**Kick-off: cargo and evacuation robot**

Fire brigades and civil protection units want to send supplies where they won't send a driver, and to bring a casualty back. They buy by tender, a few at a time. We'll build them an unmanned, battery-driven, four-wheeled ground vehicle, 600 a year.

It must:
- carry 500 kg, loose or on a 1,200 x 800 mm pallet; loose loads and casualties go in no higher than 650 mm
- do 7 km/h on the flat, climb a 1 in 5 bank on soft ground fully loaded, and stay parked on 20 degrees
- turn round in a lane 3 m wide
- run for 45 minutes at its full drive power of 10 kW on one charge, at up to 30 °C, and recharge within 6 hours from the customers' 51.2 V, 50 A chargers
- clear 200 mm, ford 400 mm of water, and cross glass and nails without a flat
- withstand branches pressing on its front with 2 kN, and a person leaning sideways on the load's surround with 400 N
- tow trailers with the 50 mm ISO 1103 coupling, its centre about 440 mm high, with short peaks of 9.9 kN
- be driven by video from 1 km away, be stopped by anyone standing at either end, and be towable with a dead battery
- fit a transporter 2.2 m long, 1.7 m wide and 1.7 m high inside, and weigh 650 kg empty.

The factory cost should stay under 16,000 euros. We're a steel fabricator with a small machine shop. We can pay for a few simple cutting dies, but not for large press tools or plastic moulds.

**Design reasoning**

**What the loads come to**

The 650 kg target is tight. My running estimate is about 750 kg, so I size for 1,250 kg loaded: 12.3 kN, or 3.07 kN a wheel. With wheels of 365 mm radius, a 1 in 5 bank asks 2.4 kN, and soft ground at a tenth of the weight another 1.2 kN. That is 3.6 kN x 0.365 m / 4 = 329 N m a wheel. Parking on 20 degrees asks 1,530 N m over all four.

**Turning in three metres**

Steered wheels are kinder to the ground, but they don't fit the lane. With 910 mm between the axles and 35 degrees of lock at the front, the front corner sweeps a circle of about 5 m. Steering both axles still needs 3.4 m. Running the two sides at different speeds turns the vehicle about its middle, and its corner sweeps 2.53 m.

The price is scrub. On grass with a friction of 1.11, each wheel needs 3.07 kN x 1.11 x 455/727 x 0.365 m = 780 N m. At the target mass it would be 715. This turn sizes the drive's peak, while the bank sizes its rating.

**Wheels that can't go flat**

Air tyres lose to the nails. A solid rubber tyre of 730 x 250 mm on a 400 mm rim weighs about 84 kg, which the mass target can't bear four times. I choose an open steel wheel: a 5 mm disc, two 5 mm rings at 120 mm pitch, six gussets, and 24 chevrons of 32 x 4 angle. The tread's middle lies 120 mm outside the disc, so a spun 3 mm dish closes a cone with the disc and takes that overhang as tension and compression. Spinning needs a mandrel, not a press tool.

There is no suspension. That saves its cost, but at 8 km/h the jolts are too hard for a casualty, and whether goods bear them is still to be asked of the buyers.

**A bed between the wheels**

A flat deck over 730 mm wheels can't meet the 650 mm loading height. I set a trough between the wheels, its floor at 525 mm, with wings at 797 mm over the wheels. A pallet lies across the wings and rests on 213 mm of each. The posts leave it 1,320 mm across, and the level part is 1,012 mm long.

Two hatches in the trough's floor open the battery bay. Each lies on two 16 x 12 bars, welded to the hull's lid. With 500 kg spread evenly, a bar takes 673 N over a 770 mm span: 69 N m. By itself it would see 289 MPa in S355 across its middle screw hole, and yield at a jolt of 1.23 times the weight. All 500 kg on one hatch would bring 253 N m and 1,050 MPa. A 30 x 8 rib under the lid therefore makes one beam, 23 mm deep, of bar, lid and rib. It sees 61 MPa with the load spread and 222 with all of it on one hatch, whose plate then sees 202. There the beam sags about 3.5 mm, of 4.5 free above the battery's cover.

**One drive, four times**

One motor a side with chains would halve the motors. But the lane beside the battery holds the switchgear and leaves 17 mm to the hull's wall, too little for a chain. Each wheel therefore gets its own motor, in line with its axle; the brakes on the motors' tails end 28 mm from the middle of the hull.

The motor gives 2.5 kW at 4,200 rpm, 5.7 N m rated and 14 N m peak. Through a bought 70:1 planetary reducer at 92% that is 365 and 900 N m at 60 rpm, against 329 and 780 needed. The reducer bears 550 and 1,100.

An 8 N m spring brake on each motor holds 8 x 70 x 4 = 2,240 N m. Any 12 V battery on the tow socket lifts all four, and each has a hand lever under a hatch.

**From the wheel into the hull**

The reducer carries torque only. Two 32010 tapered rollers, 100 mm between centres, carry the wheel in a sand-cast ductile iron housing. In a scrubbing turn the wheel puts 1.5 kN m into the hull's wall, too much for 5 mm plate by itself. A 12 mm doubler, 261 mm high, passes it to the floor and the rim bar as a couple of 5.8 kN.

The axle is 42CrMo4. Its 37.5 mm neck sees 87 MPa at 900 N m. The hub sits on a 1:10 taper, drawn up with 90 kN by an M16 bolt. At a friction of 0.12 that holds over 1,500 N m, and the key only backs it up.

**A sealed hull and its heat**

Sixteen 230 Ah lithium iron phosphate cells give 51.2 V and 11.8 kWh. They stand between the axles, low and central. Fording rules out cooling air from outside, so fans carry the motors' heat to the hull's skin. At full power about 2.3 kW is lost. In 45 minutes that warms 330 kg of hull, drives and cells by about 26 K, and thermistors cut the current back if it gets too hot.

**Leads and stopping**

The drives' current stays inside the hull, on bolted lugs. Leads to the body end in keyed plugs on the lid, with loops inside so that the lid can lift. The switch box stands on the left rear corner, and its leads run in a steel conduit under the wing.

One stop circuit passes the front button, the rear button and the charge socket's pilot contact. Opening it cuts the drives and sets the brakes. On the apron the front button would lie about 430 mm behind the guard's face, too far to reach over the guard of a moving robot. It stands on a shelf behind the guard's top rail instead, 67 mm from the face. Its head is 24 mm below the rail's top, so that branches slide over it.

**Surround, tailgate and guard**

The railings are square tube and plug into stubs. If one side post takes the whole 400 N at the rail, its 25 mm spigot sees 104 N m, or 85 MPa. The tailgate is held by four spring bolts and drops 139 degrees onto the tow ball. For a casualty, two straps of 0.94 m, looped from its top rail to the fixed rails beside it, hold it level. With a third of a 100 kg casualty on it, each takes about 160 N.

In front stands a frame of 40 x 2 tube with mesh. Its top rail, taken as spanning 1,340 mm with no help from the uprights, sees 670 N m from 2 kN: 189 MPa in S235.

**Making 600 a year**

Laser-cut plate, brake bends and sawn tube need no tools of their own. Pressed shells would need the large tools we can't buy. Aluminium would save mass, but costs more in plate and welding, so the cost aim keeps the structure in steel. Rubber mats and cell insulation justify simple steel-rule dies.

**Build and service**

The hull is welded and painted, then takes controllers, drives, battery and lid. The body comes down as one piece on its bearers. Two 9 kN latches hold it at the rear and four M12 bolts at the nose. Railings, tailgate and wheels follow. The main fuse, the drives' fuses and the brake levers are reached through the hatches; a motor or controller needs the body and the lid off.

**Check against the brief**

- Payload: the hatches hold 500 kg, spread over the floor or all on one of them. Spread, it takes a jolt of 355 / 61 = 5.8 times the weight to bring their bars to yield. On one hatch 355 / 222 = 1.6 does, and about 1.3 already brings a rib down on the battery's cover, and an unsprung bed jolts harder than that. Before release the beams over the cover must be made stiffer, or the cover set lower, and that is to be tested on rough ground. The wings under a full pallet are to be tested.
- Loading height: met, 528 mm on the mat and 582 mm over the frame's toes in the rear corners; 598 mm on the casualty's mat over the level tailgate.
- Speed: met, 8.3 km/h. Bank: not shown yet. It takes 329 of 365 N m with the load shared evenly, but uphill the rear wheels bear more, and the drag of soft ground is a guess. The rear wheels' share has to be worked out and the climb tested. Parking: met, 2,240 against 1,530 N m.
- Turning: met, 2.53 m with the tailgate shut. With it level for a casualty, a half turn takes 1.55 m behind the robot's middle and 1.27 m ahead, 2.82 m in all; that is to be tested in a 3 m lane. The torque leaves 15% for a load off centre.
- Power: met, 4 x 2.5 kW. Running time: met by capacity, 230 Ah / 220 A = 63 minutes; the heat at 30 °C is to be tested. Recharge: met, 230 Ah / 50 A = 4.6 hours.
- Clearance: met, 230 mm. Fording: to be tested; the vent sits at 484 mm. Punctures: met, there is no air.
- Branches: the top rail holds; the rest of the guard is to be tested. Leaning: the side posts hold, at 85 MPa, and the rear posts' 15 mm pegs at about 140 MPa if two share the load; the 3 mm wings under them are to be tested.
- Towing: ball size and height met, 441 mm. At the 9.9 kN peak a 28 mm neck would see about 480 MPa on the inside of its 30 mm bend, past the yield of 345. The shank is therefore 40 mm thick through the bend and sees 225 there; the 28 mm neck is left only above it, and sees 133. The hull's end behind it is to be tested, and so is how far a coupled trailer can pitch.
- Video at 1 km: to be tested. Stops: met in front, 67 mm behind the guard's face; the reach on a moving robot, and whether branches ever press the button, are to be tested. Met at the rear with the tailgate shut, the button's head being 86 mm ahead of the gate's plate, but missed with it level, as it then ends about 770 mm behind the rear button. Before release a button must be within reach from behind the level tailgate too. How its lead gets past the hinge has to be worked out, and the reach is to be tested. Towing when dead: met, as 8.4 A at 12 V on the tow socket, or the four hand levers, free the brakes, and two lugs at the rear take the pull.
- Transporter: met, 1.97 x 1.53 x 1.49 m.
- Mass: missed, about 750 kg by estimate against 650. Before release 100 kg must come off, plus whatever the stop button behind the tailgate and any stiffer beams over the battery's cover add. For that, aluminium above the hull must be looked at again, with its cost.
- Cost: not costed, so the 16,000 euros aren't shown. Before release the bought parts must be quoted and our own material and hours added up. Plain steel, one drive repeated, bought reducers and no suspension serve it.

Steel treads mark paving, a wheel can lift on rough ground, and the tailgate can't drop fully with a trailer coupled. All three stay open: the buyers must say whether they can work with them, and no answer is in yet. I don't accept that a casualty must sit or draw up the legs in a 1.3 m trough. A kit therefore comes with the robot: the two straps that hold the tailgate level to bear the legs, and a foam mat against the jolts, 1.9 m long, 600 mm wide and 50 mm thick, with three belts. As the bed's end is then open, tethers tie the mat down at both ends, to the middle post in front and to the tailgate's. Mat, belts and level tailgate are to be tested on rough ground. The kit isn't in the model yet. Nor are three changes that I ask for before release: it has no stop button within reach from behind the level tailgate, no more room or stiffness over the battery's cover, and it still has the steel above the hull.

design.py (build123d, millimetres) builds the pieces and their assembly, and ends with product, the parts list, where each made piece names the folder of its shop programs. Its other words: bodies: what moves as one, the first standing still; joins: how the copies of a body hold; joints: a tree, each at 0 in the pose drawn; after: joints that move first; holds_by: the pair that keeps a setting, or hand, or load; stops: copies that meet at the end of a range; loops: pins that close a linkage; couples: gears, screws, belts and cables; rolls: how it runs on the floor; cables: drawn only; order: each copy with the way it comes from, and how far; show: about six seconds of the product at work; along: threaded on before the wire is fixed; carries: the load of its use; yearly: how many are made in a year; spec: the ratings, loads, sizes and flows of such a product; drives: what moves each axis; tools: tool points with their payload; unit: two parts of one bought reducer or screw. Part 1 of 5:

FILE: design.py
"""Four-wheel skid-steered cargo and evacuation robot: x to the right, y forward from the tailgate, z up."""

import math
from collections import namedtuple

from build123d import *


def sin(degrees):
    return math.sin(math.radians(degrees))


def cos(degrees):
    return math.cos(math.radians(degrees))


def tan(degrees):
    return math.tan(math.radians(degrees))


# A sawn square tube: length along its axis, a mitre at each end, and the place and diameter of a hole in its front wall.
Tube = namedtuple("Tube", "size wall length start end hole", defaults=(0, 0, None))

SIDES = (1, -1)  # right, left
ENDS = (-1, 1)  # rear, front
CORNERS = [(side, end) for side in SIDES for end in ENDS]
CLEAR = {3: 3.4, 4: 4.5, 5: 5.5, 6: 6.6, 8: 9, 10: 11, 12: 13.5, 16: 17.5}  # clearance holes
PITCH = {3: 0.5, 4: 0.7, 5: 0.8, 6: 1, 8: 1.25, 10: 1.5, 12: 1.75, 16: 2}
EDGE_BREAK = 0.4  # at 45 degrees, on the cut edges that hands and lashing straps meet

# ---------------------------------------------------------------- wheels
AXLE_Z, WHEELBASE, TRACK = 365, 910, 1135
RING_D, RING_BORE, RING_T, RING_PITCH = 665, 580, 5, 120
GROUSERS, GROUSER_LEG, GROUSER_T = 24, 32, 4
GROUSER_SEAT, GROUSER_LEAD, GROUSER_HALF, CHEVRON = 328, 61, 126, 32  # seat radius, apex ahead of it, half width, angle
GROUSER_L = GROUSER_HALF / cos(CHEVRON)
WHEEL_TURN = (0, 26, -4, 26)
GUSSETS, GUSSET_TURN, GUSSET_T = 6, 7, 5
GUSSET_ROOT, GUSSET_TIP, GUSSET_TAB = (248, 322), (292, 310), (270, 300)  # radii at the disc, at the outer ring, of the tab
SLOT_PLAY = 0.2
DISH_T, DISH_FLAT, DISH_KNEE, DISH_RIM = 3, 60, 245, 257  # radii; it braces the disc's inner side from the hub to the gussets' roots
HUB_BOSS, HUB_L = 70, 53
HUB_D, HUB_SPIGOT, HUB_NECK, HUB_RECESS, HUB_LIP, HUB_COLLAR = 120, 100, 105, 97, 7, 5
HUB_GROOVE_D, HUB_GROOVE_W, HUB_GROOVE_AT = 65, 5, 40  # a puller's split collar grips here to draw the wheel off its taper
HUB_WASHER_D, HUB_WASHER_T, HUB_WASHER_RIM, HUB_WASHER_RECESS = 62, 14, 10, 46
DISC_X = TRACK / 2 - RING_PITCH - RING_T / 2
HUB_X = 412
HUB_SHOULDER = DISC_X - HUB_X
DISH_H = HUB_SHOULDER - HUB_COLLAR

# ---------------------------------------------------------------- hull
HULL_Y, HULL_W, HULL_T = 818, 780, 5
HULL_L = 1540  # the nose repeats the tail
HULL_Z, HULL_TOP, FLOOR_T = 230, 507, 4
FLOOR_Z = HULL_Z + FLOOR_T
WALL_H = HULL_TOP - FLOOR_Z
FLOOR_LIP = 3
END_W, FACET_W, FACET = 344, 222, 12
INSIDE_X, INSIDE_Y = HULL_W / 2 - HULL_T, HULL_L / 2 - HULL_T
SIDE_L = 2 * (INSIDE_Y - FACET_W * sin(FACET))
END_BOLT_Z, END_BOLT_X, FACET_BOLT_X = 280, 112, 63.5
RIM_W, RIM_T, RIM_RETURN = 35, 8, 81  # carries the lid
RIM_L = 2 * (INSIDE_Y - RIM_RETURN)
LID_T, LID_PITCH, LID_ROWS, LID_END_X = 3, 184, 8, 90
GASKET_T, GASKET_GAP, SPACER_D = 6, 4, 21  # as cut, and as squeezed when the lid lies on the walls and on its screws' spacers
RIM_Z, LID_Z = HULL_TOP - GASKET_GAP - RIM_T, HULL_TOP
LID_SIDE_SCREWS = [(k - (LID_ROWS - 1) / 2) * LID_PITCH for k in range(LID_ROWS)]
LID_END_SCREWS = [(side * x, y) for side in SIDES for x, y in (
    (LID_END_X, RIM_W / 2),
    (END_W / 2 + FACET_W / 2 * cos(FACET) - RIM_W / 2 * sin(FACET), FACET_W / 2 * sin(FACET) + RIM_W / 2 * cos(FACET)))]
LID_SCREWS = [(side * (INSIDE_X - RIM_W / 2), y) for side in SIDES for y in LID_SIDE_SCREWS] + [
    (x, end * (INSIDE_Y - y)) for end in ENDS for x, y in LID_END_SCREWS]
SOCKET_Y, SOCKET_X, CHARGE_X = 632, (-40, 0, 40, 80), -80  # switch box, front stop, front camera, antenna; the charge lead
SOCKET_D, CHARGE_D, BUTTON_D, FINE_PITCH, PANEL_PLAY = 16, 24, 22, 1.5, 0.5  # threads of the sockets and buttons
PORT_X, PORT_Z = 100, 484  # a tapped hole in each end plate, for the rear camera and the vent
DOUBLER_W, DOUBLER_H, DOUBLER_T, DOUBLER_LEAD = 190, RIM_Z - FLOOR_Z, 12, 1  # from the floor to the rim bar
DOUBLER_NOTCH_R = 15  # keeps the weld off the lid's screw above the axle
BULKHEAD_T, BULKHEAD_FLANGE = 4, 40
GROMMET_HOLE, GROMMET_BORE, GROMMET_D = 32, 25, 40
POWER_WAY, AUX_WAY, SIGNAL_WAY = (355, 385), (290, 410), (205, 410)  # x and z of the cable holes in the bulkheads
LUG_T, LUG_S, LUG_Z, LUG_H, LUG_FOOT, LUG_HEAD = 10, -80, 315, 113, 66, 32
LUG_EYE, LUG_EYE_D, LUG_HOLES = (29, 27), 32, [(23, 66), (16, 95)]
NOSE_LUG_H, LUG_LAND, LUG_BEVEL = 188, 2, 20  # the front lugs carry the guard's arms, and their bevelled heads lead them down
ARM_HOLE_X, ARM_HOLE_Z, ARM_HOLE_PITCH = 40, 120, 80
ARM_HOLES = [(ARM_HOLE_X, ARM_HOLE_Z + end * ARM_HOLE_PITCH / 2) for end in ENDS]
HITCH_W, HITCH_H, HITCH_T, HITCH_Z, HITCH_PLUG_X = 124, 62, 8, 376, 44
HITCH_DOUBLER_W, HITCH_DOUBLER_T, HITCH_DOUBLER_PLUGS = 300, 8, [(x, z) for x in (-50, 50) for z in (335, 420)]
BALL_D, BALL_Y, BALL_Z, NECK_D, NECK_R = 50, -65, 441, 28, 30  # ISO 1103 coupling ball
SHANK_D, SHANK_TOP, SHANK_CONE = 40, 32, 4  # thick through the bend; it slims to the neck above it
LATCH_S, LATCH_Z, LATCH_BASE_T, BAIL_Z = 56, 405, 2.5, 12
BAIL_Y = 72  # short enough to swing in under the sill with the lever open
LATCH_PIVOT, LATCH_TRUNNION, LATCH_EYE, LATCH_SWING = (39, 15), (5, BAIL_Z), (-10, 29), 55  # y and z in the latch; degrees
BRACKET_W, BRACKET_H, BRACKET_WALL, BRACKET_L = 60, 40, 3, 86
LATCH_SCREWS = [(x, y) for x in (-17, 17) for y in (-20, -34)]
HOOK_T, HOOK_TAIL, HOOK_LIP, BAIL_D, THROAT = 8, 88, 2, 6, 6.5

# ---------------------------------------------------------------- wheel drives, along the axle from the middle of the hull
HOUSING_X, HOUSING_L, HOUSING_D, SPIGOT_D, NOSE_D, HOUSING_WAIST = 270, 140, 109, 110, 94, 72
FLANGE_D, FLANGE_T, FLANGE_PCD, FLANGE_BOLTS = 180, 11, 150, 6
FLANGE_AT = HULL_W / 2 - HOUSING_X
SPIGOT_AT = FLANGE_AT - HULL_T - DOUBLER_T
GROOVE_AT, GROOVE_W, GROOVE_D, ORING_BORE, ORING_CORD = 106, 4, 105.2, 104, 3
BEARING_BORE, BEARING_D, BEARING_W, CUP_W = 50, 80, 20, 15.5  # ISO 355 size 32010
INNER_BEARING_X, OUTER_BEARING_X = 272, 372
CUP_SEAT_D, CONE_SEAT_D, SLIDING_SEAT_D = 79.97, 50.03, 49.99  # P7 for the cups, n6 for the outer cone, h6 for the one that the nut sets
SPIGOT_PLAY, KEY_GRIP = 0.1, 0.02  # e8 in H8; a P9 keyway
SEAL_BORE, SEAL_D, SEAL_W, SEAL_X, SEAL_LEAD = 60, 85, 12, 393, 7  # DIN 3760: a shoulder behind it, and a 30 degree lead-in on the axle
AXLE_X, AXLE_L, THREAD_X = 195, 268, 257
SPLINE_D, SPLINE_MODULE, SPLINE_TEETH, SPLINE_ANGLE, SPLINE_SHIFT, SPLINE_PLAY, SPLINE_L = 45, 2.5, 16, 20, 0.8, 0.05, 36  # JIS D 2001, 45 x 16 x 2.5
SPLINE_TIP = SPLINE_D - 0.2 * SPLINE_MODULE
SPLINE_ROOT = SPLINE_MODULE * (SPLINE_TEETH + 2 * SPLINE_SHIFT - 2.5)  # as deep as a gear hob cuts
RUNOUT_D, RUNOUT_R = 37.5, 3  # the hob runs out in this neck
TAPER_D, TAPER_X, TAPER, TAPER_GRIP = 52, 411, 10, 0.04  # 1:10; drawn this tight by 90 kN in the hub's bolt, it holds 1500 N m by friction
THREAD_PITCH, RELIEF_D, RELIEF_W, LOCKNUT_D, LOCKNUT_W = 1.5, 47.7, 4, 70, 14
Key = namedtuple("Key", "width height length floor at")  # DIN 6885 A; floor: of its seat, from the axis
HUB_KEY, HUB_KEYWAY = Key(14, 9, 45, 19.5, 438), 28.8
AXLE_TAP, AXLE_DRILL = 34, 42
ADAPTER_D, ADAPTER_T, ADAPTER_RECESS, ADAPTER_BORE = 200, 15, 3, 76
ADAPTER_PCD, ADAPTER_SCREWS, ADAPTER_SINK, ADAPTER_SINK_D, ADAPTER_TAP, ADAPTER_DRILL = 95, 8, 8.5, 14, 16, 21
DOWEL_D, DOWEL_L, DOWEL_DEPTH, DOWEL_TURN = 6, 24, 12, 180 / ADAPTER_SCREWS
REDUCER_X = HOUSING_X - ADAPTER_T
RATIO, REDUCER_D, REDUCER_L, REDUCER_PCD, REDUCER_FLANGE = 70, 140, 105, 176, 12
MOTOR_X = REDUCER_X - REDUCER_L
MOTOR_D, MOTOR_L, MOTOR_FLANGE, MOTOR_PCD, MOTOR_PILOT, SHAFT_D, SHAFT_L = 150, 88, 12, 180, 110, 19, 30
MOTOR_RPM, MOTOR_BOX, MOTOR_BOX_AT, MOTOR_LEADS = 4200, 97, -50, (25.5, 8.5, -8.5, -25.5)
MOTOR_CASE_D, FIN_D, FIN_T, FIN_PITCH, FINS, FAN_W, FAN_T = 140, 164, 3, 8, 9, 80, 25
BRAKE_X = MOTOR_X - MOTOR_L
BRAKE_D, BRAKE_L, BRAKE_PCD = 105, 34, 90
YOKE_R, YOKE_T, YOKE_PIN, RELEASE_L, RELEASE_SWING = 56, 4, 8, 140, 10  # the hand release; its handle ends under a hatch

# ---------------------------------------------------------------- battery and electrics
CELL_W, CELL_T, CELL_H, CELL_POLES, POLE_H, CELLS_IN_ROW = 174, 54, 207, 123, 3, 8
SEPARATOR_T, LINER_T, SLEEVE_T = 1, 2, 1.5  # insulation: between cells; round the rows and over them; on the clamp bars
CELL_PITCH, ROW_X = CELL_T + SEPARATOR_T, (CELL_W + LINER_T) / 2
ROW_L, INNER_POLE_X = CELLS_IN_ROW * CELL_PITCH - SEPARATOR_T, ROW_X - CELL_POLES / 2
TRAY_T, TRAY_W, TRAY_H, TRAY_MAT_T = 2, 359, 150, 3
PAD_T, PAD_GAP = 8, 5  # foam, as cut and as squeezed: the end pads press each row with about 2.6 kN
CELL_Z = FLOOR_Z + TRAY_T + TRAY_MAT_T
POLE_Z = CELL_Z + CELL_H + POLE_H
BULKHEAD_TOP, BAY_L = CELL_Z + CELL_H + PAD_GAP + SLEEVE_T, ROW_L + 2 * PAD_GAP
LINK_W, LINK_T, LINK_END, BOW_W, BOW_H = 30, 2, 11, 26, 5
LUG_RISE, LUG_REACH = 32, 42
CLAMP_W, CLAMP_T, CLAMP_X = 20, 15, ROW_X + 24  # between the cells' vents and their outer poles
CLAMP_BOLT_Y = BAY_L / 2 + 26
PILLAR_Y, PILLAR_H = CLAMP_BOLT_Y - 22, 25  # pillars on the clamp bars carry the pack's cover
PACK_COVER_Z = BULKHEAD_TOP + CLAMP_T + PILLAR_H
LINER_GATE, LINER_SLOT = 60, (50, 14)  # notches for the pack's leads or its fuse, and for the sense leads
SPREADER_T, SPREADER_W, SPREADER_H, SPREADER_FOOT = 12, 190, 174, 42
CENTRE_SPREADER_W, CENTRE_SPREADER_H = 260, 110
CONTROLLER_W, CONTROLLER_H, CONTROLLER_D, CONTROLLER_Z = 150, 136, 60, 335
CONTROLLER_SCREWS = [(x, y) for x in (-83, 83) for y in (-50, 50)]
STUD_L, FAN_LEAD_Z, SUPPLY_Z = 12, 322, (298, 280)
UNIT_W, UNIT_H, UNIT_D, UNIT_Z = 140, 84, 45, 300
UNIT_SCREWS = [(x, y) for x in (-78, 78) for y in (-30, 30)]
FOOT_T = 5  # mounting feet of the bought units
BLOCK_W, BLOCK_H, BLOCK_D, BLOCK_Z = 140, 60, 80, 292
BLOCK_SCREWS = [(x, y) for x in (-50, 50) for y in (-38, 38)]
LANE_X, PANEL_W, PANEL_L, PANEL_T = 278, 180, 430, 8
MOUNT_W, MOUNT_T, MOUNT_Y, MOUNT_SCREW_X = 25, 10, 200, 60
PANEL_Z = FLOOR_Z + MOUNT_T
FUSE_AT, FUSE_SCREWS, FUSE_POLES, FUSE_H = (38, -130), [(0, -56), (0, 56)], 61, 45  # for a fuse of type ANL
CONTACTOR_AT, CONTACTOR_SCREWS, CONTACTOR_POLES, CONTACTOR_H = (24, 82), [(0, -42), (0, 42)], 30, 72
HOLDER_AT, HOLDER_SCREWS, HOLDER_POLES, HOLDER_H = (30, 160), [(-42, 0), (42, 0)], (20, 0, -20), 40  # feed, converter, charge socket
ISOLATOR_AT, ISOLATOR_SCREWS, ISOLATOR_POLES = (-22, -103), [(0, -62), (0, 62)], 84  # for service and storage; its key lies in a cup of the rear hatch
ISOLATOR_SHAFT, ISOLATOR_SQUARE, ISOLATOR_KEY_Z, ISOLATOR_KEY_H = 10, 7, 506, 18
RELAY_AT, RELAY_SCREWS, RELAY_H = (62, -15), [(0, -32), (0, 32)], 42
RELAY_POLES = [(x, y) for x in (-8, 8) for y in (-14, 14)]  # brakes, coil, 12 V, tow socket
BMS_AT, BMS_SCREWS, BMS_H = (-8, -122), [(x, y) for x in (-57, 57) for y in (-30, 30)], 45
BOARD_AT, BOARD_W, BOARD_L, BOARD_T, STANDOFF_H = (-12, 100), 110, 80, 1.6, 10
BOARD_SCREWS = [(x, y) for x in (-50, 50) for y in (-35, 35)]
BOARD_PLUGS = {"coil": (-33, -1), "supply": (-12, -1), "battery": (10, -1), "rear drives": (33, -1),
               "stop": (-30, 1), "radio": (0, 1), "front drives": (30, 1)}  # place along the edge; rear or front edge
SUPPLY_PEG_D, SUPPLY_PEG_IN = 3, 4.6  # Micro-Fit 3.0: the supply socket's peg snaps into the board, that far from its edge
COVER_T, COVER_W, COVER_H, COVER_L, COVER_FOOT = 2, 120, 44, 110, 18
COVER_SCREWS = [(side * (COVER_W / 2 + 11), y) for side in SIDES for y in (-40, 40)]
SEAL_RING_T, SEAL_RING_GAP = 1.5, 1.25  # as cut and as squeezed
BONDED_SEAL_T = 1  # its steel ring

# ---------------------------------------------------------------- load body
BEARER_W, BEARER_T, BEARER_PITCH = 30, 12, 428
BEARER_Y = [135, *(HULL_Y + k * BEARER_PITCH for k in (-1, 0, 1))]
BODY_T, BODY_L, BODY_W, BEND_R = 3, 1300, 1380, 6
TROUGH_Z = LID_Z + LID_T + BEARER_T
HATCH_Y = [HULL_Y + end * BEARER_PITCH / 2 for end in ENDS]  # each opens half the battery bay, a fuse block and two brake releases
HATCH_W, HATCH_L, HATCH_PLAY, HATCH_BAR_W, HATCH_PITCH = 716, 386, 3, 16, 165
GRIP_D, GRIP_H, GRIP_FLANGE, GRIP_T = 70, 32, 80, 2  # sunk cups to lift a hatch by
GRIPS = [(side * (ISOLATOR_AT[0] - LANE_X), side * (ISOLATOR_AT[1] + BEARER_PITCH / 2)) for side in SIDES]
HATCH_SEAL_W, COAMING_W, COAMING_H = 16, 10, BEARER_T - GASKET_GAP  # a hatch is screwed down on two bars as high as the bearers
HATCH_BAR_Y = (HATCH_L - HATCH_BAR_W) / 2
HATCH_TAPS = [(k * HATCH_PITCH, 0) for k in range(-2, 3)]
HATCH_SCREWS = [(x, end * HATCH_BAR_Y) for end in ENDS for x, _ in HATCH_TAPS]
LID_RIB_W, LID_RIB_T = 30, 8  # under the lid, flush with each hatch bar's edge toward its hatchway
LID_RIB_Y = HATCH_BAR_Y + (LID_RIB_W - HATCH_BAR_W) / 2
HATCH_WAY, HATCH_WAY_R = (HATCH_W - 2 * (HATCH_SEAL_W + 2), HATCH_L - 2 * (HATCH_BAR_W + HATCH_SEAL_W + 1)), 10
WING_Z, WING_KNEE, WING_SLOPE = 794, 258, 23  # underside, where it bends, and its fall to the rear
WING_X = HULL_W / 2 - BODY_T
WING_W = BODY_W / 2 - WING_X
WING_TAIL = WING_KNEE / cos(WING_SLOPE) - BODY_T * tan(WING_SLOPE)
TAIL_W, CLIP = 1080, 32  # width over the rear posts; angle of the clipped corners
SHOULDER_Y = (BODY_W - TAIL_W) / 2 / tan(CLIP)
MAT_T = 3
TAB_Y, TAB_L = (360, 675, 990), 35
STRIP_Y, STRIP_Z, STRIP_H, STRIP_HEEL, STRIP_RAMP = 230, 779, 100, 34, 175
SLOT_Y, SLOT_Z, SLOT_PITCH, SLOT, SMALL_SLOT = 440, 849, 260, (100, 36), (52, 18)
STRIP_HOLES = [(328, 823), (515, 869), (778, 869), (1049, 869), (1148, 869)]
SILL_H, SILL_T = 28, 5
CHEEK_ROOT, CHEEK_TIP, CHEEK_T = 42, 6, 8
CHEEK_Z = WING_Z - WING_TAIL * sin(WING_SLOPE)
CHEEK_LEG, CHEEK_TOE, CHEEK_TOE_H, CHEEK_TOE_TIP = 35, 35, 60, 10  # behind the gate a leg runs down the wall, and its toe through the trough's corner onto the sill
RIB_Y, RIB_H, RIB_T = 236, 30, 8
RIB_ROOT = 60
KNEE_Y, KNEE_W, KNEE_T = BEARER_Y[2], 300, 5  # under the wing between the wheels, down to a bearer
TONGUE_W, TONGUE_L, TONGUE_PLAY = 30, 25, 1.5  # the knee's foot leads the body onto the hull
FRONT_WALL_TOP, EAR_Z, EAR_H, EAR_L, EAR_T, EAR_HOLE = 843, 788, 32, 72, 10, 14

# ---------------------------------------------------------------- switch box on the left rear corner, above the wing and clear of the wheels
BOX_AT, BOX_W, BOX_D, BOX_L, BOX_WALL = (-578, 156), 160, 80, 120, 3
BOX_STOP, BOX_KEY, BOX_TOW, BOX_CHARGE = [(x, z) for z in (88, 42) for x in (40, -40)]  # on its outer face
BOX_FOOT = (cos(CLIP) * tan(WING_SLOPE), -sin(CLIP) * tan(WING_SLOPE))  # the wing's rise along the box and across it
CONDUIT_D, CONDUIT_WALL, CONDUIT_R, CONDUIT_HOLE = 25, 1.5, 50, 35  # shields the box's leads in the wheel arch
CONDUIT_Y, CONDUIT_Z, CONDUIT_OUT, CONDUIT_CLIMB, CONDUIT_TIP, CONDUIT_LEAD = 125, 708, 525, 60, 62, 15
CONDUIT_X = HULL_W / 2 + CONDUIT_D / 2
BUSH_BORE, BUSH_STRETCH = 20, 0.7
CONDUIT = [(-CONDUIT_X, BODY_L + CONDUIT_LEAD, CONDUIT_Z), (-CONDUIT_X, CONDUIT_Y, CONDUIT_Z), (-CONDUIT_OUT, CONDUIT_Y, CONDUIT_Z),
           (-CONDUIT_OUT - CONDUIT_TIP * cos(CONDUIT_CLIMB), CONDUIT_Y, CONDUIT_Z + CONDUIT_TIP * sin(CONDUIT_CLIMB))]

# ---------------------------------------------------------------- railings and tailgate
RAIL, BAR, WALL, RAIL_TOP, MID_Z = 30, 20, 2, 1181, 1018
POST_TOP, STUB_TOP, REAR_STUB_TOP, STUB_BOLT_Z = RAIL_TOP - RAIL, 905, 777, 870
POST_X = BODY_W / 2 - RAIL / 2
POST_PITCH = 502
POST_Y = [BODY_L - RAIL / 2 - k * POST_PITCH for k in (2, 1, 0)]
FRONT_POST_X = POST_X - RAIL - 1
REAR_POST_X = (WING_X + BAR / 2, TAIL_W / 2 - BAR / 2)
SPIGOT_Z, REAR_SPIGOT_Z, REAR_SPIGOT, REAR_SPIGOT_R, REAR_SPIGOT_L = 815, 710, 15, 1.5, 130  # the railings plug into their stubs
PLUG_GRIP = 0.08  # over the tube's inside
GATE_GAP_X, PLUG_T = 377, 2  # the middle of the gap between the gate's top rail and the fixed one
GATE_Z, GATE_TOP, GATE_W, GATE_FOOT_W, GATE_T = 527, 891, 1090, 860, 3
NOTCH_X, NOTCH_Z = 395, (672, 725)
GATE_POST_X, GATE_POST_Z, GATE_STUB_TOP = 337, 531, 900
RAIL_GUSSET, RAIL_GUSSET_T = 65, 3
HINGE_X, HINGE_Y, HINGE_Z, BARREL_D, BARREL_L, BARREL_BORE, HINGE_GAP = 252, -18, 510, 20, 40, 10.5, 0.5
PIN_D, PIN_HEAD_D, PIN_HEAD_L, PIN_GROOVE_D, PIN_GROOVE_W, PIN_TIP = 10, 16, 8, 8, 1.1, 3
PIN_GRIP = 2 * (BARREL_L + HINGE_GAP)
SILL_LEAF_T, SILL_LEAF_H, GATE_LEAF_T, GATE_LEAF_H, GATE_LEAF_Z = 8, 20, 5, 36, 505
GATE_SWING = 138.8
BOLT_D, BOLT_Y, BOLT_TRAVEL, BOLT_CASE_D, BACKING_T = 10, -14, 30, 18, 5
Bolt = namedtuple("Bolt", "x z barrel guide tip handle drop")  # the barrel's inner end; the rest is measured from there
SIDE_BOLT, TOP_BOLT = Bolt(404, 704, 50, 72, 35, 93, 40), Bolt(386, 1165, 42, 0, 39, 54, 48)
BACKING_X, BACKING_W, BACKING_H = 400, 130, 38
KEEPER_W, KEEPER_H, KEEPER_Z = 55, 70, 697
CATCH_PLATE_X, CATCH_PLATE_W, CATCH_PLATE_H = 383, 63, 50
CATCH_EYE_X, CATCH_EYE_L, CATCH_EYE_WALL = 346, 26, 3


def wing_top(y):
    """Height of the wing's upper face on its slope."""
    return WING_Z + BODY_T / cos(WING_SLOPE) - (WING_KNEE - y) * tan(WING_SLOPE)


def stub(size, foot, top, slope=0):
    return Tube(size, WALL, top - foot, slope, 0, (STUB_BOLT_Z - foot, CLEAR[6]) if size == RAIL else None)


WING_STUB = stub(RAIL, WING_Z + BODY_T, STUB_TOP)
FLOOR_STUB = stub(RAIL, TROUGH_Z + BODY_T, STUB_TOP)
REAR_STUB = stub(BAR, wing_top(BAR / 2), REAR_STUB_TOP, WING_SLOPE)
SPIGOT_ROOM, PLUG_WELD = 1, (40, 8)  # a spigot is plug-welded to its post's front wall, and screwed to its stub's
POST = Tube(RAIL, WALL, POST_TOP - STUB_TOP, hole=PLUG_WELD)
RIVET_NUT_D, RIVET_NUT_HEAD, RIVET_NUT_L = 9, 10, 14  # set from outside, flush in its countersink
SPIGOT = Tube(RAIL - 2 * WALL - SPIGOT_ROOM, WALL, 160, hole=(STUB_BOLT_Z - SPIGOT_Z, RIVET_NUT_D))
REAR_POST = Tube(BAR, WALL, POST_TOP - REAR_STUB_TOP, hole=PLUG_WELD)
RAIL_CORNER = (TAIL_W / 2 - RAIL / 2 * tan(45 - CLIP / 2), RAIL / 2)  # where the top rails' axes meet
RAIL_SHOULDER = (POST_X, SHOULDER_Y + RAIL / 2 * tan(CLIP / 2))
RAIL_END_X = GATE_GAP_X + 2 + PLUG_T
REAR_RAIL = Tube(RAIL, WALL, RAIL_CORNER[0] - RAIL_END_X, 0, CLIP / 2 - 45)
CORNER_RAIL = Tube(RAIL, WALL, math.dist(RAIL_CORNER, RAIL_SHOULDER), 45 - CLIP / 2, -CLIP / 2)
SIDE_RAIL = Tube(RAIL, WALL, BODY_L - RAIL_SHOULDER[1], CLIP / 2, 0)
FRONT_RAIL = Tube(RAIL, WALL, 2 * FRONT_POST_X + RAIL)
REAR_BAR = Tube(BAR, WALL, REAR_POST_X[1] - REAR_POST_X[0] - BAR)
CORNER_BAR_RUN = (POST_X - REAR_POST_X[1], POST_Y[0] - RAIL / 2 - BAR)
CORNER_BAR_ANGLE = math.degrees(math.atan2(*CORNER_BAR_RUN))
CORNER_BAR = Tube(BAR, WALL, math.hypot(*CORNER_BAR_RUN), -CORNER_BAR_ANGLE, -CORNER_BAR_ANGLE)
SIDE_BAR = Tube(BAR, WALL, POST_PITCH - RAIL)
FRONT_BAR = Tube(BAR, WALL, FRONT_POST_X - RAIL)
GATE_STUB = Tube(BAR, WALL, GATE_STUB_TOP - GATE_POST_Z)
GATE_POST = Tube(BAR, WALL, POST_TOP - GATE_STUB_TOP)
GATE_BAR = Tube(BAR, WALL, GATE_POST_X - BAR)
GATE_RAIL = Tube(RAIL, WALL, 2 * (GATE_GAP_X - 2 - PLUG_T))

# ---------------------------------------------------------------- front guard
GUARD, GUARD_Y, GUARD_TOP, GUARD_FOOT, GUARD_SILL_Z = 40, 1835, 1005, 490, 523  # tube; rear face; heights
GUARD_X, MULLION_X = BODY_W / 2 - GUARD / 2, 210
BEAM_Y = BODY_L + BODY_T + GUARD  # the cross beam's front face
APRON_T, APRON_Z, APRON_SLOPE = 2, 838, 32
APRON_L = (GUARD_Y - BEAM_Y - APRON_T * sin(APRON_SLOPE)) / cos(APRON_SLOPE)
STRUT_Z, STRUT_SLOPE = 974, 22
STRUT_RUN = (STRUT_Z - APRON_Z - APRON_T / cos(APRON_SLOPE) + (GUARD_Y - BEAM_Y) * tan(APRON_SLOPE)) / (tan(STRUT_SLOPE) + tan(APRON_SLOPE))
CROSS_BEAM = Tube(GUARD, WALL, BODY_W - 2 * PLUG_T)
GUARD_RAIL = Tube(GUARD, WALL, 2 * GUARD_X, -45, 45)
GUARD_POST = Tube(GUARD, WALL, GUARD_TOP - GUARD / 2 - GUARD_FOOT, 0, 45)
GUARD_SILL = Tube(GUARD, WALL, BODY_W - 2 * GUARD)
MULLION = Tube(RAIL, WALL, GUARD_TOP - GUARD_SILL_Z - 1.5 * GUARD)
STRUT = Tube(GUARD, WALL, STRUT_RUN / cos(STRUT_SLOPE), STRUT_SLOPE + APRON_SLOPE - 90, STRUT_SLOPE)
JOIST = Tube(BAR, WALL, (GUARD_Y - BEAM_Y) / cos(APRON_SLOPE), -APRON_SLOPE, -APRON_SLOPE)
JOIST_X = (BODY_W / 2 - BAR / 2, MULLION_X)
SHIELD_T, SHIELD_Z, SHIELD_KNEE = 3, 290, 487
ARM_T, ARM_HEEL = 5, 16  # ties the guard to the hull's front lugs, and stays off their welds
PACKING_W, PACKING_L, PACKING_T = 48, 112, 3  # fills an arm's play once the body is down
MESH_PITCH, MESH_WIRE, MESH_Z, MESH_ROWS, MESH_COLUMNS = 50, 3, 586, 8, 26
WIRE_LAP = MESH_WIRE - 0.6  # between the axes of two wires that are welded across each other
SIDE_MESH_X = GUARD_X - (GUARD + WIRE_LAP + MESH_WIRE) / 2
CHAIN_WIRE, CHAIN_PITCH, CHAIN_W, CHAIN_LINKS, CHAIN_X, CHAIN_Z, CHAIN_OFF = 8, 24, 27, 9, 682, 795, 16  # DIN 766
PEG_D, PEG_L, PEG_R, PEG_TIP, PEG_BEND = 8, 24, 12, 14, 60
MAST_X, MAST_D, MAST_WALL, MAST_Z, MAST_TOP, ANTENNA_TOP = 320, 25, 3, 795, 1180, 1490
MAST_Y, MAST_SCREW = BEAM_Y + MAST_D / 2, 20
HOOD_T, HOOD_W, HOOD_H, HOOD_L, CAMERA, CAMERA_L, CAMERA_SCREWS = 3, 58, 53, 80, 44, 50, [(-11, 0), (11, 0)]
CAMERA_X, HOOD_SETBACK = -160, 7  # the hood ends behind the guard's face, and the lens inside the hood
SHELF_X, SHELF_Z, SHELF_W, SHELF_H, SHELF_L, SHELF_T, SHELF_HOLE = -300, 948, 44, 52, 50, 3, 27  # for the front stop button, between two wires of the mesh
STOP_WAY, CAMERA_WAY = (SHELF_X, 490), (CAMERA_X, 490)  # across and down the apron


# ================================================================ shared outlines and stock
UP = (Align.CENTER, Align.CENTER, Align.MIN)
DOWN = (Align.CENTER, Align.CENTER, Align.MAX)
FROM_FOOT = (Align.CENTER, Align.MIN)


def polar(diameter, count, start=0):
    return [(diameter / 2 * cos(start + 360 * k / count), diameter / 2 * sin(start + 360 * k / count)) for k in range(count)]


def both_sides(half):
    """A whole outline from its right half, listed from the bottom up."""
    return [*half, *((-x, y) for x, y in reversed(half))]


def outline(points, radii=None):
    """A polygon; radii rounds the corners with those numbers."""
    with BuildSketch(mode=Mode.PRIVATE) as sketch:
        with BuildLine():
            Polyline(*points, close=True)
        make_face()
        for k, radius in (radii or {}).items():
            fillet(sketch.vertices().sort_by_distance((*points[k], 0))[0], radius)
    return sketch.sketch


def hull_plan(grow=0):
    """The hull's outer face seen from above, moved outward by grow."""
    x, y = HULL_W / 2 + grow, HULL_L / 2 + grow
    seam = END_W / 2 + (HULL_T + grow) * tan(FACET / 2)
    corner = y - (x - seam) * tan(FACET)
    return outline(both_sides([(seam, -y), (x, -corner), (x, corner), (seam, y)]))


def channel(width, height, thickness, radius):
    """The section of a bent U that stands on its web."""
    inner = width / 2 - thickness
    points = both_sides([(width / 2, 0), (width / 2, height), (inner, height), (inner, thickness)])
    return outline(points, {0: radius + thickness, 7: radius + thickness, 3: radius, 4: radius})


def turned(profile):
    """A solid of revolution about Z from (diameter, z) points."""
    with BuildPart(mode=Mode.PRIVATE) as part:
        with BuildSketch(Plane.XZ):
            add(outline([(d / 2, z) for d, z in profile]))
        revolve(axis=Axis.Z)
    return part.part


def mitred(section, first, last, start, end):
    """A length of stock along X, with its ends cut at those angles."""
    with BuildPart(mode=Mode.PRIVATE) as part:
        with BuildSketch(Plane.YZ.offset(first - 60)):
            add(section)
        extrude(amount=last - first + 120)
        split(bisect_by=Plane((first, 0, 0), z_dir=(cos(start), -sin(start), 0)), keep=Keep.TOP)
        split(bisect_by=Plane((last, 0, 0), z_dir=(cos(end), -sin(end), 0)), keep=Keep.BOTTOM)
    return part.part


def sawn(tube):
    with BuildSketch() as section:
        RectangleRounded(tube.size, tube.size, 1.5 * tube.wall)
        RectangleRounded(tube.size - 2 * tube.wall, tube.size - 2 * tube.wall, 0.5 * tube.wall, mode=Mode.SUBTRACT)
    with BuildPart() as part:
        add(mitred(section.sketch, 0, tube.length, tube.start, tube.end))
        if tube.hole:
            at, diameter = tube.hole
            with Locations((at, tube.size / 2, 0)):
                Cylinder(diameter / 2, tube.size, rotation=(90, 0, 0), mode=Mode.SUBTRACT)
    return part.part


def plate(width, length, thickness, radius=0, holes=()):
    """A rectangle about the origin, lying on z = 0; holes: (diameter, places)."""
    with BuildPart() as part:
        with BuildSketch():
            RectangleRounded(width, length, radius) if radius else Rectangle(width, length)
            for diameter, places in holes:
                with Locations(*places):
                    Circle(diameter / 2, mode=Mode.SUBTRACT)
        extrude(amount=thickness)
    return part.part


def shifted(places, by):
    return [(x + by[0], y + by[1]) for x, y in places]


# ================================================================ wheel
def grouser_seat(first, last):
    """The notch in a ring's rim for one grouser's foot, between those distances ahead of its radius."""
    return outline([(GROUSER_SEAT, -last), (RING_D, -last), (RING_D, -first), (GROUSER_SEAT, -first)])


END_SEAT = (-GROUSER_LEAD, GROUSER_LEAD - (RING_PITCH - RING_T / 2) * tan(CHEVRON) + SLOT_PLAY)
MIDDLE_SEAT = (GROUSER_LEAD - GROUSER_LEG / cos(CHEVRON) - RING_T / 2 * tan(CHEVRON) - SLOT_PLAY, GROUSER_LEAD)


def wheel_ring(seat, slot_end):
    with BuildPart() as part:
        with BuildSketch():
            Circle(RING_D / 2)
            Circle(RING_BORE / 2, mode=Mode.SUBTRACT)
            with PolarLocations(0, GROUSERS):
                add(grouser_seat(*seat), mode=Mode.SUBTRACT)
            with PolarLocations(slot_end + SLOT_PLAY, GUSSETS, GUSSET_TURN):
                Rectangle(60, GUSSET_T + SLOT_PLAY, align=(Align.MAX, Align.CENTER), mode=Mode.SUBTRACT)
        extrude(amount=RING_T)
    return part.part


def make_outer_ring():
    return wheel_ring(END_SEAT, GUSSET_TIP[1])


def make_middle_ring():
    return wheel_ring(MIDDLE_SEAT, (GUSSET_ROOT[1] + GUSSET_TIP[1]) / 2)


def make_wheel_disc():
    with BuildPart() as part:
        with BuildSketch():
            Circle(RING_D / 2)
            Circle(HUB_SPIGOT / 2 + SLOT_PLAY, mode=Mode.SUBTRACT)
            with PolarLocations(0, GROUSERS):
                add(grouser_seat(*END_SEAT), mode=Mode.SUBTRACT)
            with PolarLocations(sum(GUSSET_TAB) / 2, GUSSETS, GUSSET_TURN):
                Rectangle(GUSSET_TAB[1] - GUSSET_TAB[0] + SLOT_PLAY, GUSSET_T + SLOT_PLAY, mode=Mode.SUBTRACT)
        extrude(amount=RING_T)
    return part.part


DISH_INSIDE = [(HUB_NECK / 2 + SLOT_PLAY, 0), (DISH_FLAT, 0), (DISH_KNEE, DISH_H), (DISH_RIM, DISH_H)]


def make_wheel_dish():
    """With the disc it makes a closed cone, which takes the tread's overhang as tension and compression."""
    bore, flat, knee, rim = DISH_INSIDE
    lap = DISH_T * math.tan(math.atan2(DISH_H, DISH_KNEE - DISH_FLAT) / 2)
    outside = [(r + shift, z - DISH_T) for (r, z), shift in ((rim, 0), (knee, lap), (flat, lap), (bore, 0))]
    with BuildPart() as part:
        with BuildSketch(Plane.XZ):
            add(outline(DISH_INSIDE + outside))
        revolve(axis=Axis.Z)
    return part.part


def make_wheel_gusset():
    """X runs outward from the disc's face, Y is the wheel's radius."""
    span = 2 * RING_PITCH
    with BuildPart() as part:
        with BuildSketch():
            add(outline([(0, GUSSET_ROOT[0]), (span, GUSSET_TIP[0]), (span, GUSSET_TIP[1]), (span - RING_T, GUSSET_TIP[1]), (0, GUSSET_ROOT[1]),
                         (0, GUSSET_TAB[1]), (-RING_T, GUSSET_TAB[1]), (-RING_T, GUSSET_TAB[0]), (0, GUSSET_TAB[0])]))
        extrude(amount=GUSSET_T)
    return part.part


def angle_iron():
    leg, t = GROUSER_LEG, GROUSER_T
    return outline([(0, 0), (leg, 0), (leg, t), (t, t), (t, leg), (0, leg)])


def make_left_grouser():
    return mitred(angle_iron(), 0, GROUSER_L, CHEVRON, CHEVRON)


def make_right_grouser():
    return mitred(angle_iron(), -GROUSER_L, 0, -CHEVRON, -CHEVRON)


def taper_at(x):
    """The axle's diameter under the hub."""
    return TAPER_D - (x - TAPER_X) / TAPER


HUB_INSIDE = [(HUB_RECESS, -HUB_LIP), (HUB_RECESS, 0), (taper_at(HUB_X) + 2, 0), *((taper_at(HUB_X + z) - TAPER_GRIP, z) for z in (1, HUB_L))]
HUB_INBOARD = [(HUB_NECK - 2, -HUB_LIP), (HUB_NECK, 1 - HUB_LIP), (HUB_NECK, HUB_COLLAR), (HUB_D, HUB_COLLAR)]
HUB_OUTBOARD = [(HUB_BOSS - 2, HUB_L), (HUB_BOSS, HUB_L - 1), (HUB_BOSS, HUB_SHOULDER + RING_T), (HUB_SPIGOT, HUB_SHOULDER + RING_T),
                (HUB_SPIGOT, HUB_SHOULDER), (HUB_D, HUB_SHOULDER)]


def make_hub():
    """Its lip runs round the housing's nose as a labyrinth; dish and disc are welded 25 mm or more from the taper."""
    with BuildPart() as part:
        add(turned(HUB_INBOARD + HUB_OUTBOARD[::-1] + HUB_INSIDE[::-1]))
        with BuildSketch(Plane.XY.offset(HUB_GROOVE_AT)):
            Circle(HUB_SPIGOT / 2)
            Circle(HUB_GROOVE_D / 2, mode=Mode.SUBTRACT)
        extrude(amount=HUB_GROOVE_W, mode=Mode.SUBTRACT)
        with BuildSketch():
            Rectangle(HUB_KEYWAY, HUB_KEY.width, align=(Align.MIN, Align.CENTER))
        extrude(amount=HUB_L, mode=Mode.SUBTRACT)
    return part.part


HUB_WASHER_H = HUB_WASHER_T + HUB_WASHER_RIM


def make_hub_washer():
    """A cup that shields the bolt's head."""
    with BuildPart() as part:
        Cylinder(HUB_WASHER_D / 2, HUB_WASHER_H, align=UP)
        chamfer(part.edges().sort_by(Axis.Z)[-1], 1)
        with Locations((0, 0, HUB_WASHER_H)):
            CounterBoreHole(CLEAR[16] / 2, HUB_WASHER_RECESS / 2, HUB_WASHER_RIM)
    return part.part


# ================================================================ axle and bearing housing
INNER_SEAT = INNER_BEARING_X + BEARING_W - HOUSING_X  # the cups' shoulders, from the housing's inner end
OUTER_SEAT, SEAL_SEAT = OUTER_BEARING_X - HOUSING_X, SEAL_X - HOUSING_X
HOUSING_OUTSIDE = [(HOUSING_D - 2, 0), (HOUSING_D, 1), (HOUSING_D, SPIGOT_AT - 2), (SPIGOT_D - SPIGOT_PLAY, SPIGOT_AT), (SPIGOT_D - SPIGOT_PLAY, FLANGE_AT),
                   (FLANGE_D, FLANGE_AT), (FLANGE_D, FLANGE_AT + FLANGE_T - 1), (FLANGE_D - 2, FLANGE_AT + FLANGE_T),
                   (NOSE_D, FLANGE_AT + FLANGE_T), (NOSE_D, HOUSING_L)]
HOUSING_INSIDE = [(SEAL_D + 1.5, HOUSING_L), (SEAL_D, HOUSING_L - 2), (SEAL_D, SEAL_SEAT),
                  (BEARING_D + 1, SEAL_SEAT), (CUP_SEAT_D, SEAL_SEAT - 1), (CUP_SEAT_D, OUTER_SEAT), (HOUSING_WAIST, OUTER_SEAT),
                  (HOUSING_WAIST, INNER_SEAT), (CUP_SEAT_D, INNER_SEAT), (CUP_SEAT_D, 1), (BEARING_D + 2, 0)]
DOWEL_AT = polar(ADAPTER_PCD, 1, DOWEL_TURN)


def blind_hole(diameter, depth, core, drilled):
    """A tapped or reamed hole along +Z from z = 0, with the drill's point under it."""
    return turned([(0, 0), (diameter, 0), (diameter, depth), (core, depth), (core, drilled), (0, drilled + core / 2 / tan(70))])


def make_bearing_housing():
    with BuildPart() as part:
        add(turned(HOUSING_OUTSIDE + HOUSING_INSIDE))
        with BuildSketch(Plane.XY.offset(GROOVE_AT)):
            Circle(SPIGOT_D)
            Circle(GROOVE_D / 2, mode=Mode.SUBTRACT)
        extrude(amount=GROOVE_W, mode=Mode.SUBTRACT)
        with Locations(*polar(FLANGE_PCD, FLANGE_BOLTS)):
            Hole(CLEAR[12] / 2)
        with Locations(*polar(ADAPTER_PCD, ADAPTER_SCREWS)):
            add(blind_hole(8, ADAPTER_TAP, 6.8, ADAPTER_DRILL), mode=Mode.SUBTRACT)
        with Locations(*DOWEL_AT):
            add(blind_hole(DOWEL_D, DOWEL_DEPTH, DOWEL_D - 0.2, DOWEL_DEPTH + 2), mode=Mode.SUBTRACT)
    return part.part


COLLAR_X = OUTER_BEARING_X + BEARING_W
RELIEF_X = INNER_BEARING_X + 1 - RELIEF_W
AXLE_DRIVE_END = [(d, x - AXLE_X) for d, x in (
    (SPLINE_TIP - 4, AXLE_X), (SPLINE_TIP, AXLE_X + 2), (SPLINE_TIP, THREAD_X), (RELIEF_D, THREAD_X), (BEARING_BORE, THREAD_X + 1),
    (BEARING_BORE, RELIEF_X), (SLIDING_SEAT_D, RELIEF_X + RELIEF_W), (SLIDING_SEAT_D, OUTER_BEARING_X - 1), (CONE_SEAT_D, OUTER_BEARING_X),
    (CONE_SEAT_D, COLLAR_X), (SEAL_BORE, COLLAR_X))]
AXLE_END = AXLE_X + AXLE_L
AXLE_HUB_END = [(d, x - AXLE_X) for d, x in (
    (SEAL_BORE, TAPER_X - SEAL_LEAD), (TAPER_D, TAPER_X), (taper_at(AXLE_END - 1), AXLE_END - 1), (taper_at(AXLE_END) - 2, AXLE_END))]
RUNOUT_L = THREAD_X - AXLE_X - SPLINE_L


def spline(root, tip, play):
    """The section of an involute spline between those diameters, with a tooth toward +X."""
    pitch_d = SPLINE_MODULE * SPLINE_TEETH
    thickness = SPLINE_MODULE * (math.pi / 2 + 2 * SPLINE_SHIFT * tan(SPLINE_ANGLE)) - play

    def involute(d):
        angle = math.acos(pitch_d * cos(SPLINE_ANGLE) / d)
        return math.tan(angle) - angle

    def flank(side):
        turns = [(d, side * (thickness / pitch_d + involute(pitch_d) - involute(d))) for d in (root, (root + tip) / 2, tip)]
        return [(d / 2 * math.cos(turn), d / 2 * math.sin(turn)) for d, turn in turns]

    with BuildSketch(mode=Mode.PRIVATE) as tooth:
        with BuildLine():
            left, right = ThreePointArc(*flank(1)), ThreePointArc(*flank(-1))
            ThreePointArc(left @ 1, (tip / 2, 0), right @ 1)
            Polyline(left @ 0, (root / 4, 0), right @ 0)
        make_face()
    with BuildSketch(mode=Mode.PRIVATE) as sketch:
        Circle(root / 2)
        with PolarLocations(0, SPLINE_TEETH):
            add(tooth.sketch)
    return sketch.sketch


def make_axle():
    with BuildPart() as part:
        add(turned([(0, 0), *AXLE_DRIVE_END, *AXLE_HUB_END, (0, AXLE_L)]))
        with BuildSketch(Plane.XY.offset(RELIEF_X - AXLE_X)):
            Circle(SEAL_BORE)
            Circle(RELIEF_D / 2, mode=Mode.SUBTRACT)
        extrude(amount=RELIEF_W, mode=Mode.SUBTRACT)
        with BuildSketch(Plane.XZ):
            with Locations((RUNOUT_D / 2, SPLINE_L)):
                RectangleRounded(SPLINE_D, RUNOUT_L, RUNOUT_R, align=(Align.MIN, Align.MIN))
        revolve(axis=Axis.Z, mode=Mode.SUBTRACT)
        with BuildSketch():
            Circle(SEAL_BORE)
            add(spline(SPLINE_ROOT, SPLINE_D, SPLINE_PLAY), mode=Mode.SUBTRACT)
        extrude(amount=SPLINE_L + RUNOUT_L / 2, mode=Mode.SUBTRACT)
        with BuildSketch(Plane((HUB_KEY.floor, 0, HUB_KEY.at - AXLE_X), x_dir=(0, 0, 1), z_dir=(1, 0, 0))):
            SlotOverall(HUB_KEY.length, HUB_KEY.width - KEY_GRIP)
        extrude(amount=HUB_KEY.height, mode=Mode.SUBTRACT)
        with Locations(Location((0, 0, AXLE_L), (180, 0, 0))):
            add(blind_hole(16, AXLE_TAP, 14, AXLE_DRILL), mode=Mode.SUBTRACT)
    return part.part


ADAPTER_PILOT = HOUSING_D + 0.05
ADAPTER_H = ADAPTER_T + ADAPTER_RECESS


def make_adapter():
    """Centres on the housing's end and carries the reducer."""
    with BuildPart() as part:
        add(turned([(ADAPTER_BORE, 1), (ADAPTER_BORE + 2, 0), (ADAPTER_D, 0), (ADAPTER_D, ADAPTER_H), (ADAPTER_PILOT + 1, ADAPTER_H), (ADAPTER_PILOT, ADAPTER_H - 0.5),
                    (ADAPTER_PILOT, ADAPTER_T), (ADAPTER_BORE, ADAPTER_T)]))
        with Locations(*polar(ADAPTER_PCD, ADAPTER_SCREWS)):
            Hole(CLEAR[8] / 2)
            Cylinder(ADAPTER_SINK_D / 2, ADAPTER_SINK, align=UP, mode=Mode.SUBTRACT)
        with Locations(*DOWEL_AT):
            Hole(DOWEL_D / 2 + 0.05)
        with Locations(*polar(REDUCER_PCD, 4)):
            Hole(10 / 2)
    return part.part


# ================================================================ hull
def make_hull_floor():
    with BuildPart() as part:
        with BuildSketch():
            add(hull_plan(FLOOR_LIP))
        extrude(amount=FLOOR_T)
    return part.part


WALL_MID = FLOOR_Z + WALL_H / 2
AXLE_HOLES = [(end * WHEELBASE / 2, AXLE_Z - WALL_MID) for end in ENDS]
SIDE_HOLES = [(SPIGOT_D + 2, AXLE_HOLES), (CLEAR[12], [p for at in AXLE_HOLES for p in shifted(polar(FLANGE_PCD, FLANGE_BOLTS), at)])]
PORT = [(PORT_X, PORT_Z - WALL_MID)]


def make_hull_side():
    return plate(SIDE_L, WALL_H, HULL_T, holes=SIDE_HOLES)


def make_hull_end():
    return plate(END_W, WALL_H, HULL_T, holes=[(CLEAR[8], [(side * END_BOLT_X, END_BOLT_Z - WALL_MID) for side in SIDES]), (SOCKET_D, PORT)])


def make_hull_facet():
    return plate(FACET_W, WALL_H, HULL_T, holes=[(CLEAR[8], [(side * FACET_BOLT_X, END_BOLT_Z - WALL_MID) for side in SIDES])])

def make_axle_doubler():
    """Takes the wheel's moment to the floor and the rim. Y is up, Z runs from the hull's wall inward; the bore is 110 H8, with a lead-in for the O-ring."""
    with BuildPart() as part:
        with BuildSketch():
            with Locations((0, FLOOR_Z - AXLE_Z)):
                RectangleRounded(DOUBLER_W, DOUBLER_H, 8, align=FROM_FOOT)
            with Locations((0, RIM_Z - AXLE_Z)):
                Circle(DOUBLER_NOTCH_R, mode=Mode.SUBTRACT)
        extrude(amount=DOUBLER_T)
        with Locations(*polar(FLANGE_PCD, FLANGE_BOLTS)):
            Hole(12 / 2)
        Hole(SPIGOT_D / 2)
        chamfer(part.edges().filter_by(GeomType.CIRCLE).group_by(SortBy.RADIUS)[-1].sort_by(Axis.Z)[0], DOUBLER_LEAD)
    return part.part


HITCH_DOUBLER_Z = (FLOOR_Z + RIM_Z) / 2


def make_hitch_doubler():
    """Takes the tow ball's moment to the floor and the rim; the large holes take plug welds, and the notch clears the rear camera."""
    holes = [(CLEAR[8], [(side * END_BOLT_X, END_BOLT_Z) for side in SIDES]), (16, HITCH_DOUBLER_PLUGS)]
    with BuildPart() as part:
        add(plate(HITCH_DOUBLER_W, RIM_Z - FLOOR_Z, HITCH_DOUBLER_T, 8, [(d, shifted(places, (0, -HITCH_DOUBLER_Z))) for d, places in holes]))
        with BuildSketch():
            with Locations((PORT_X, RIM_Z - HITCH_DOUBLER_Z)):
                SlotCenterToCenter(2 * (RIM_Z - PORT_Z), 2 * SOCKET_D, rotation=90)
        extrude(amount=HITCH_DOUBLER_T, mode=Mode.SUBTRACT)
    return part.part


def make_rim_bar():
    return plate(RIM_W, RIM_L, RIM_T, holes=[(8, [(0, y) for y in LID_SIDE_SCREWS])])


def make_rim_end():
    """Y runs inward from the end plate."""
    seam, inner = END_W / 2, INSIDE_X - RIM_W
    knee = seam - RIM_W * tan(FACET / 2)
    half = [(seam, 0), (INSIDE_X, (INSIDE_X - seam) * tan(FACET)), (INSIDE_X, RIM_RETURN), (inner, RIM_RETURN),
            (inner, RIM_W + (inner - knee) * tan(FACET)), (knee, RIM_W)]
    with BuildPart() as part:
        with BuildSketch():
            add(outline(both_sides(half)))
            with Locations(*LID_END_SCREWS):
                Circle(8 / 2, mode=Mode.SUBTRACT)
        extrude(amount=RIM_T)
    return part.part


BULKHEAD_H = BULKHEAD_TOP - FLOOR_Z
BULKHEAD_WAYS = [(side * x, z - FLOOR_Z) for x, z in (POWER_WAY, AUX_WAY, SIGNAL_WAY) for side in SIDES]
BLOCK_TAPS = shifted(BLOCK_SCREWS, (0, BLOCK_Z - FLOOR_Z))


def make_bulkhead():
    """Y is up from the floor; the flange points away from the battery."""
    t, h = BULKHEAD_T, BULKHEAD_H
    with BuildPart() as part:
        with BuildSketch(Plane.YZ):
            add(outline([(0, 0), (h, 0), (h, BULKHEAD_FLANGE), (h - t, BULKHEAD_FLANGE), (h - t, t), (0, t)], {1: 2 * t, 4: t}))
        extrude(amount=INSIDE_X, both=True)
        with Locations(*BULKHEAD_WAYS):
            Hole(GROMMET_HOLE / 2)
        with Locations(*BLOCK_TAPS):
            Hole(4 / 2)
        with Locations(*[(side * CLAMP_X, h, CLAMP_BOLT_Y - BAY_L / 2) for side in SIDES]):
            Cylinder(CLEAR[8] / 2, 3 * t, rotation=(90, 0, 0), mode=Mode.SUBTRACT)
    return part.part


def make_lid_gasket():
    with BuildPart() as part:
        with BuildSketch():
            add(hull_plan(-HULL_T - 0.5))
            add(hull_plan(-HULL_T - RIM_W), mode=Mode.SUBTRACT)
            with Locations(*LID_SCREWS):
                Circle(SPACER_D / 2, mode=Mode.SUBTRACT)
        extrude(amount=GASKET_T)
    return part.part


LID_SOCKETS, LID_CHARGE = [(x, SOCKET_Y) for x in SOCKET_X], (CHARGE_X, SOCKET_Y)


def make_lid():
    with BuildPart() as part:
        with BuildSketch():
            add(hull_plan())
            with Locations(*LID_SCREWS):
                Circle(CLEAR[8] / 2, mode=Mode.SUBTRACT)
            with Locations(*LID_SOCKETS):
                Circle((SOCKET_D + PANEL_PLAY) / 2, mode=Mode.SUBTRACT)
            with Locations(LID_CHARGE):
                Circle((CHARGE_D + PANEL_PLAY) / 2, mode=Mode.SUBTRACT)
            with Locations(*[(0, y - HULL_Y) for y in HATCH_Y]):
                RectangleRounded(*HATCH_WAY, HATCH_WAY_R, mode=Mode.SUBTRACT)
        extrude(amount=LID_T)
    return part.part


def make_hatch_bar():
    return plate(HATCH_W, HATCH_BAR_W, BEARER_T, holes=[(6, HATCH_TAPS)])


def make_lid_rib():
    """With the lid and a hatch bar it makes one deep beam; it ends short of the rim bars."""
    return plate(2 * (INSIDE_X - RIM_W - 5), LID_RIB_W, LID_RIB_T)


def hatch_ring(width, thickness):
    """A ring round a hatchway, on the middle line of its seal."""
    with BuildPart() as part:
        with BuildSketch():
            for out, mode in (((HATCH_SEAL_W + width) / 2, Mode.ADD), ((HATCH_SEAL_W - width) / 2, Mode.SUBTRACT)):
                RectangleRounded(*(size + 2 * out for size in HATCH_WAY), HATCH_WAY_R + out, mode=mode)
        extrude(amount=thickness)
    return part.part


def make_coaming():
    return hatch_ring(COAMING_W, COAMING_H)


def make_hatch_seal():
    return hatch_ring(HATCH_SEAL_W, GASKET_T)


def make_hatch():
    return plate(HATCH_W, HATCH_L, BODY_T, 5, [(CLEAR[6], HATCH_SCREWS), (GRIP_D + 2 * SLOT_PLAY, GRIPS)])


def make_hatch_mat():
    return plate(HATCH_W, HATCH_L - 2 * HATCH_BAR_W, MAT_T, 5, [(GRIP_FLANGE + 8, GRIPS)])


def make_recovery_lug():
    with BuildPart() as part:
        with BuildSketch():
            add(outline([(0, 0), (LUG_FOOT, 0), (LUG_HEAD, LUG_H), (0, LUG_H)], {1: 20, 2: 16}))
            with Locations(LUG_EYE):
                Circle(LUG_EYE_D / 2, mode=Mode.SUBTRACT)
            with Locations(*LUG_HOLES):
                Circle(CLEAR[12] / 2, mode=Mode.SUBTRACT)
        extrude(amount=LUG_T)
    return part.part


def make_nose_lug():
    bevel = (LUG_T - LUG_LAND) / 2
    with BuildPart() as part:
        with BuildSketch():
            add(outline([(0, 0), (LUG_FOOT, 0), (LUG_FOOT, NOSE_LUG_H), (0, NOSE_LUG_H)], {1: 20}))
            with Locations(LUG_EYE):
                Circle(LUG_EYE_D / 2, mode=Mode.SUBTRACT)
            with Locations(*ARM_HOLES):
                Circle(CLEAR[12] / 2, mode=Mode.SUBTRACT)
        extrude(amount=LUG_T)
        with BuildSketch(Plane.YZ):
            for face, land in ((0, bevel), (LUG_T, LUG_T - bevel)):
                add(outline([(NOSE_LUG_H - bevel / tan(LUG_BEVEL), face), (NOSE_LUG_H, face), (NOSE_LUG_H, land)]))
        extrude(amount=LUG_FOOT, dir=(1, 0, 0), mode=Mode.SUBTRACT)
    return part.part


def make_hitch_plate():
    """The two small holes take plug welds."""
    return plate(HITCH_W, HITCH_H, HITCH_T, 12, [(SHANK_D + 0.4, [(0, 0)]), (10, [(side * HITCH_PLUG_X, 0) for side in SIDES])])
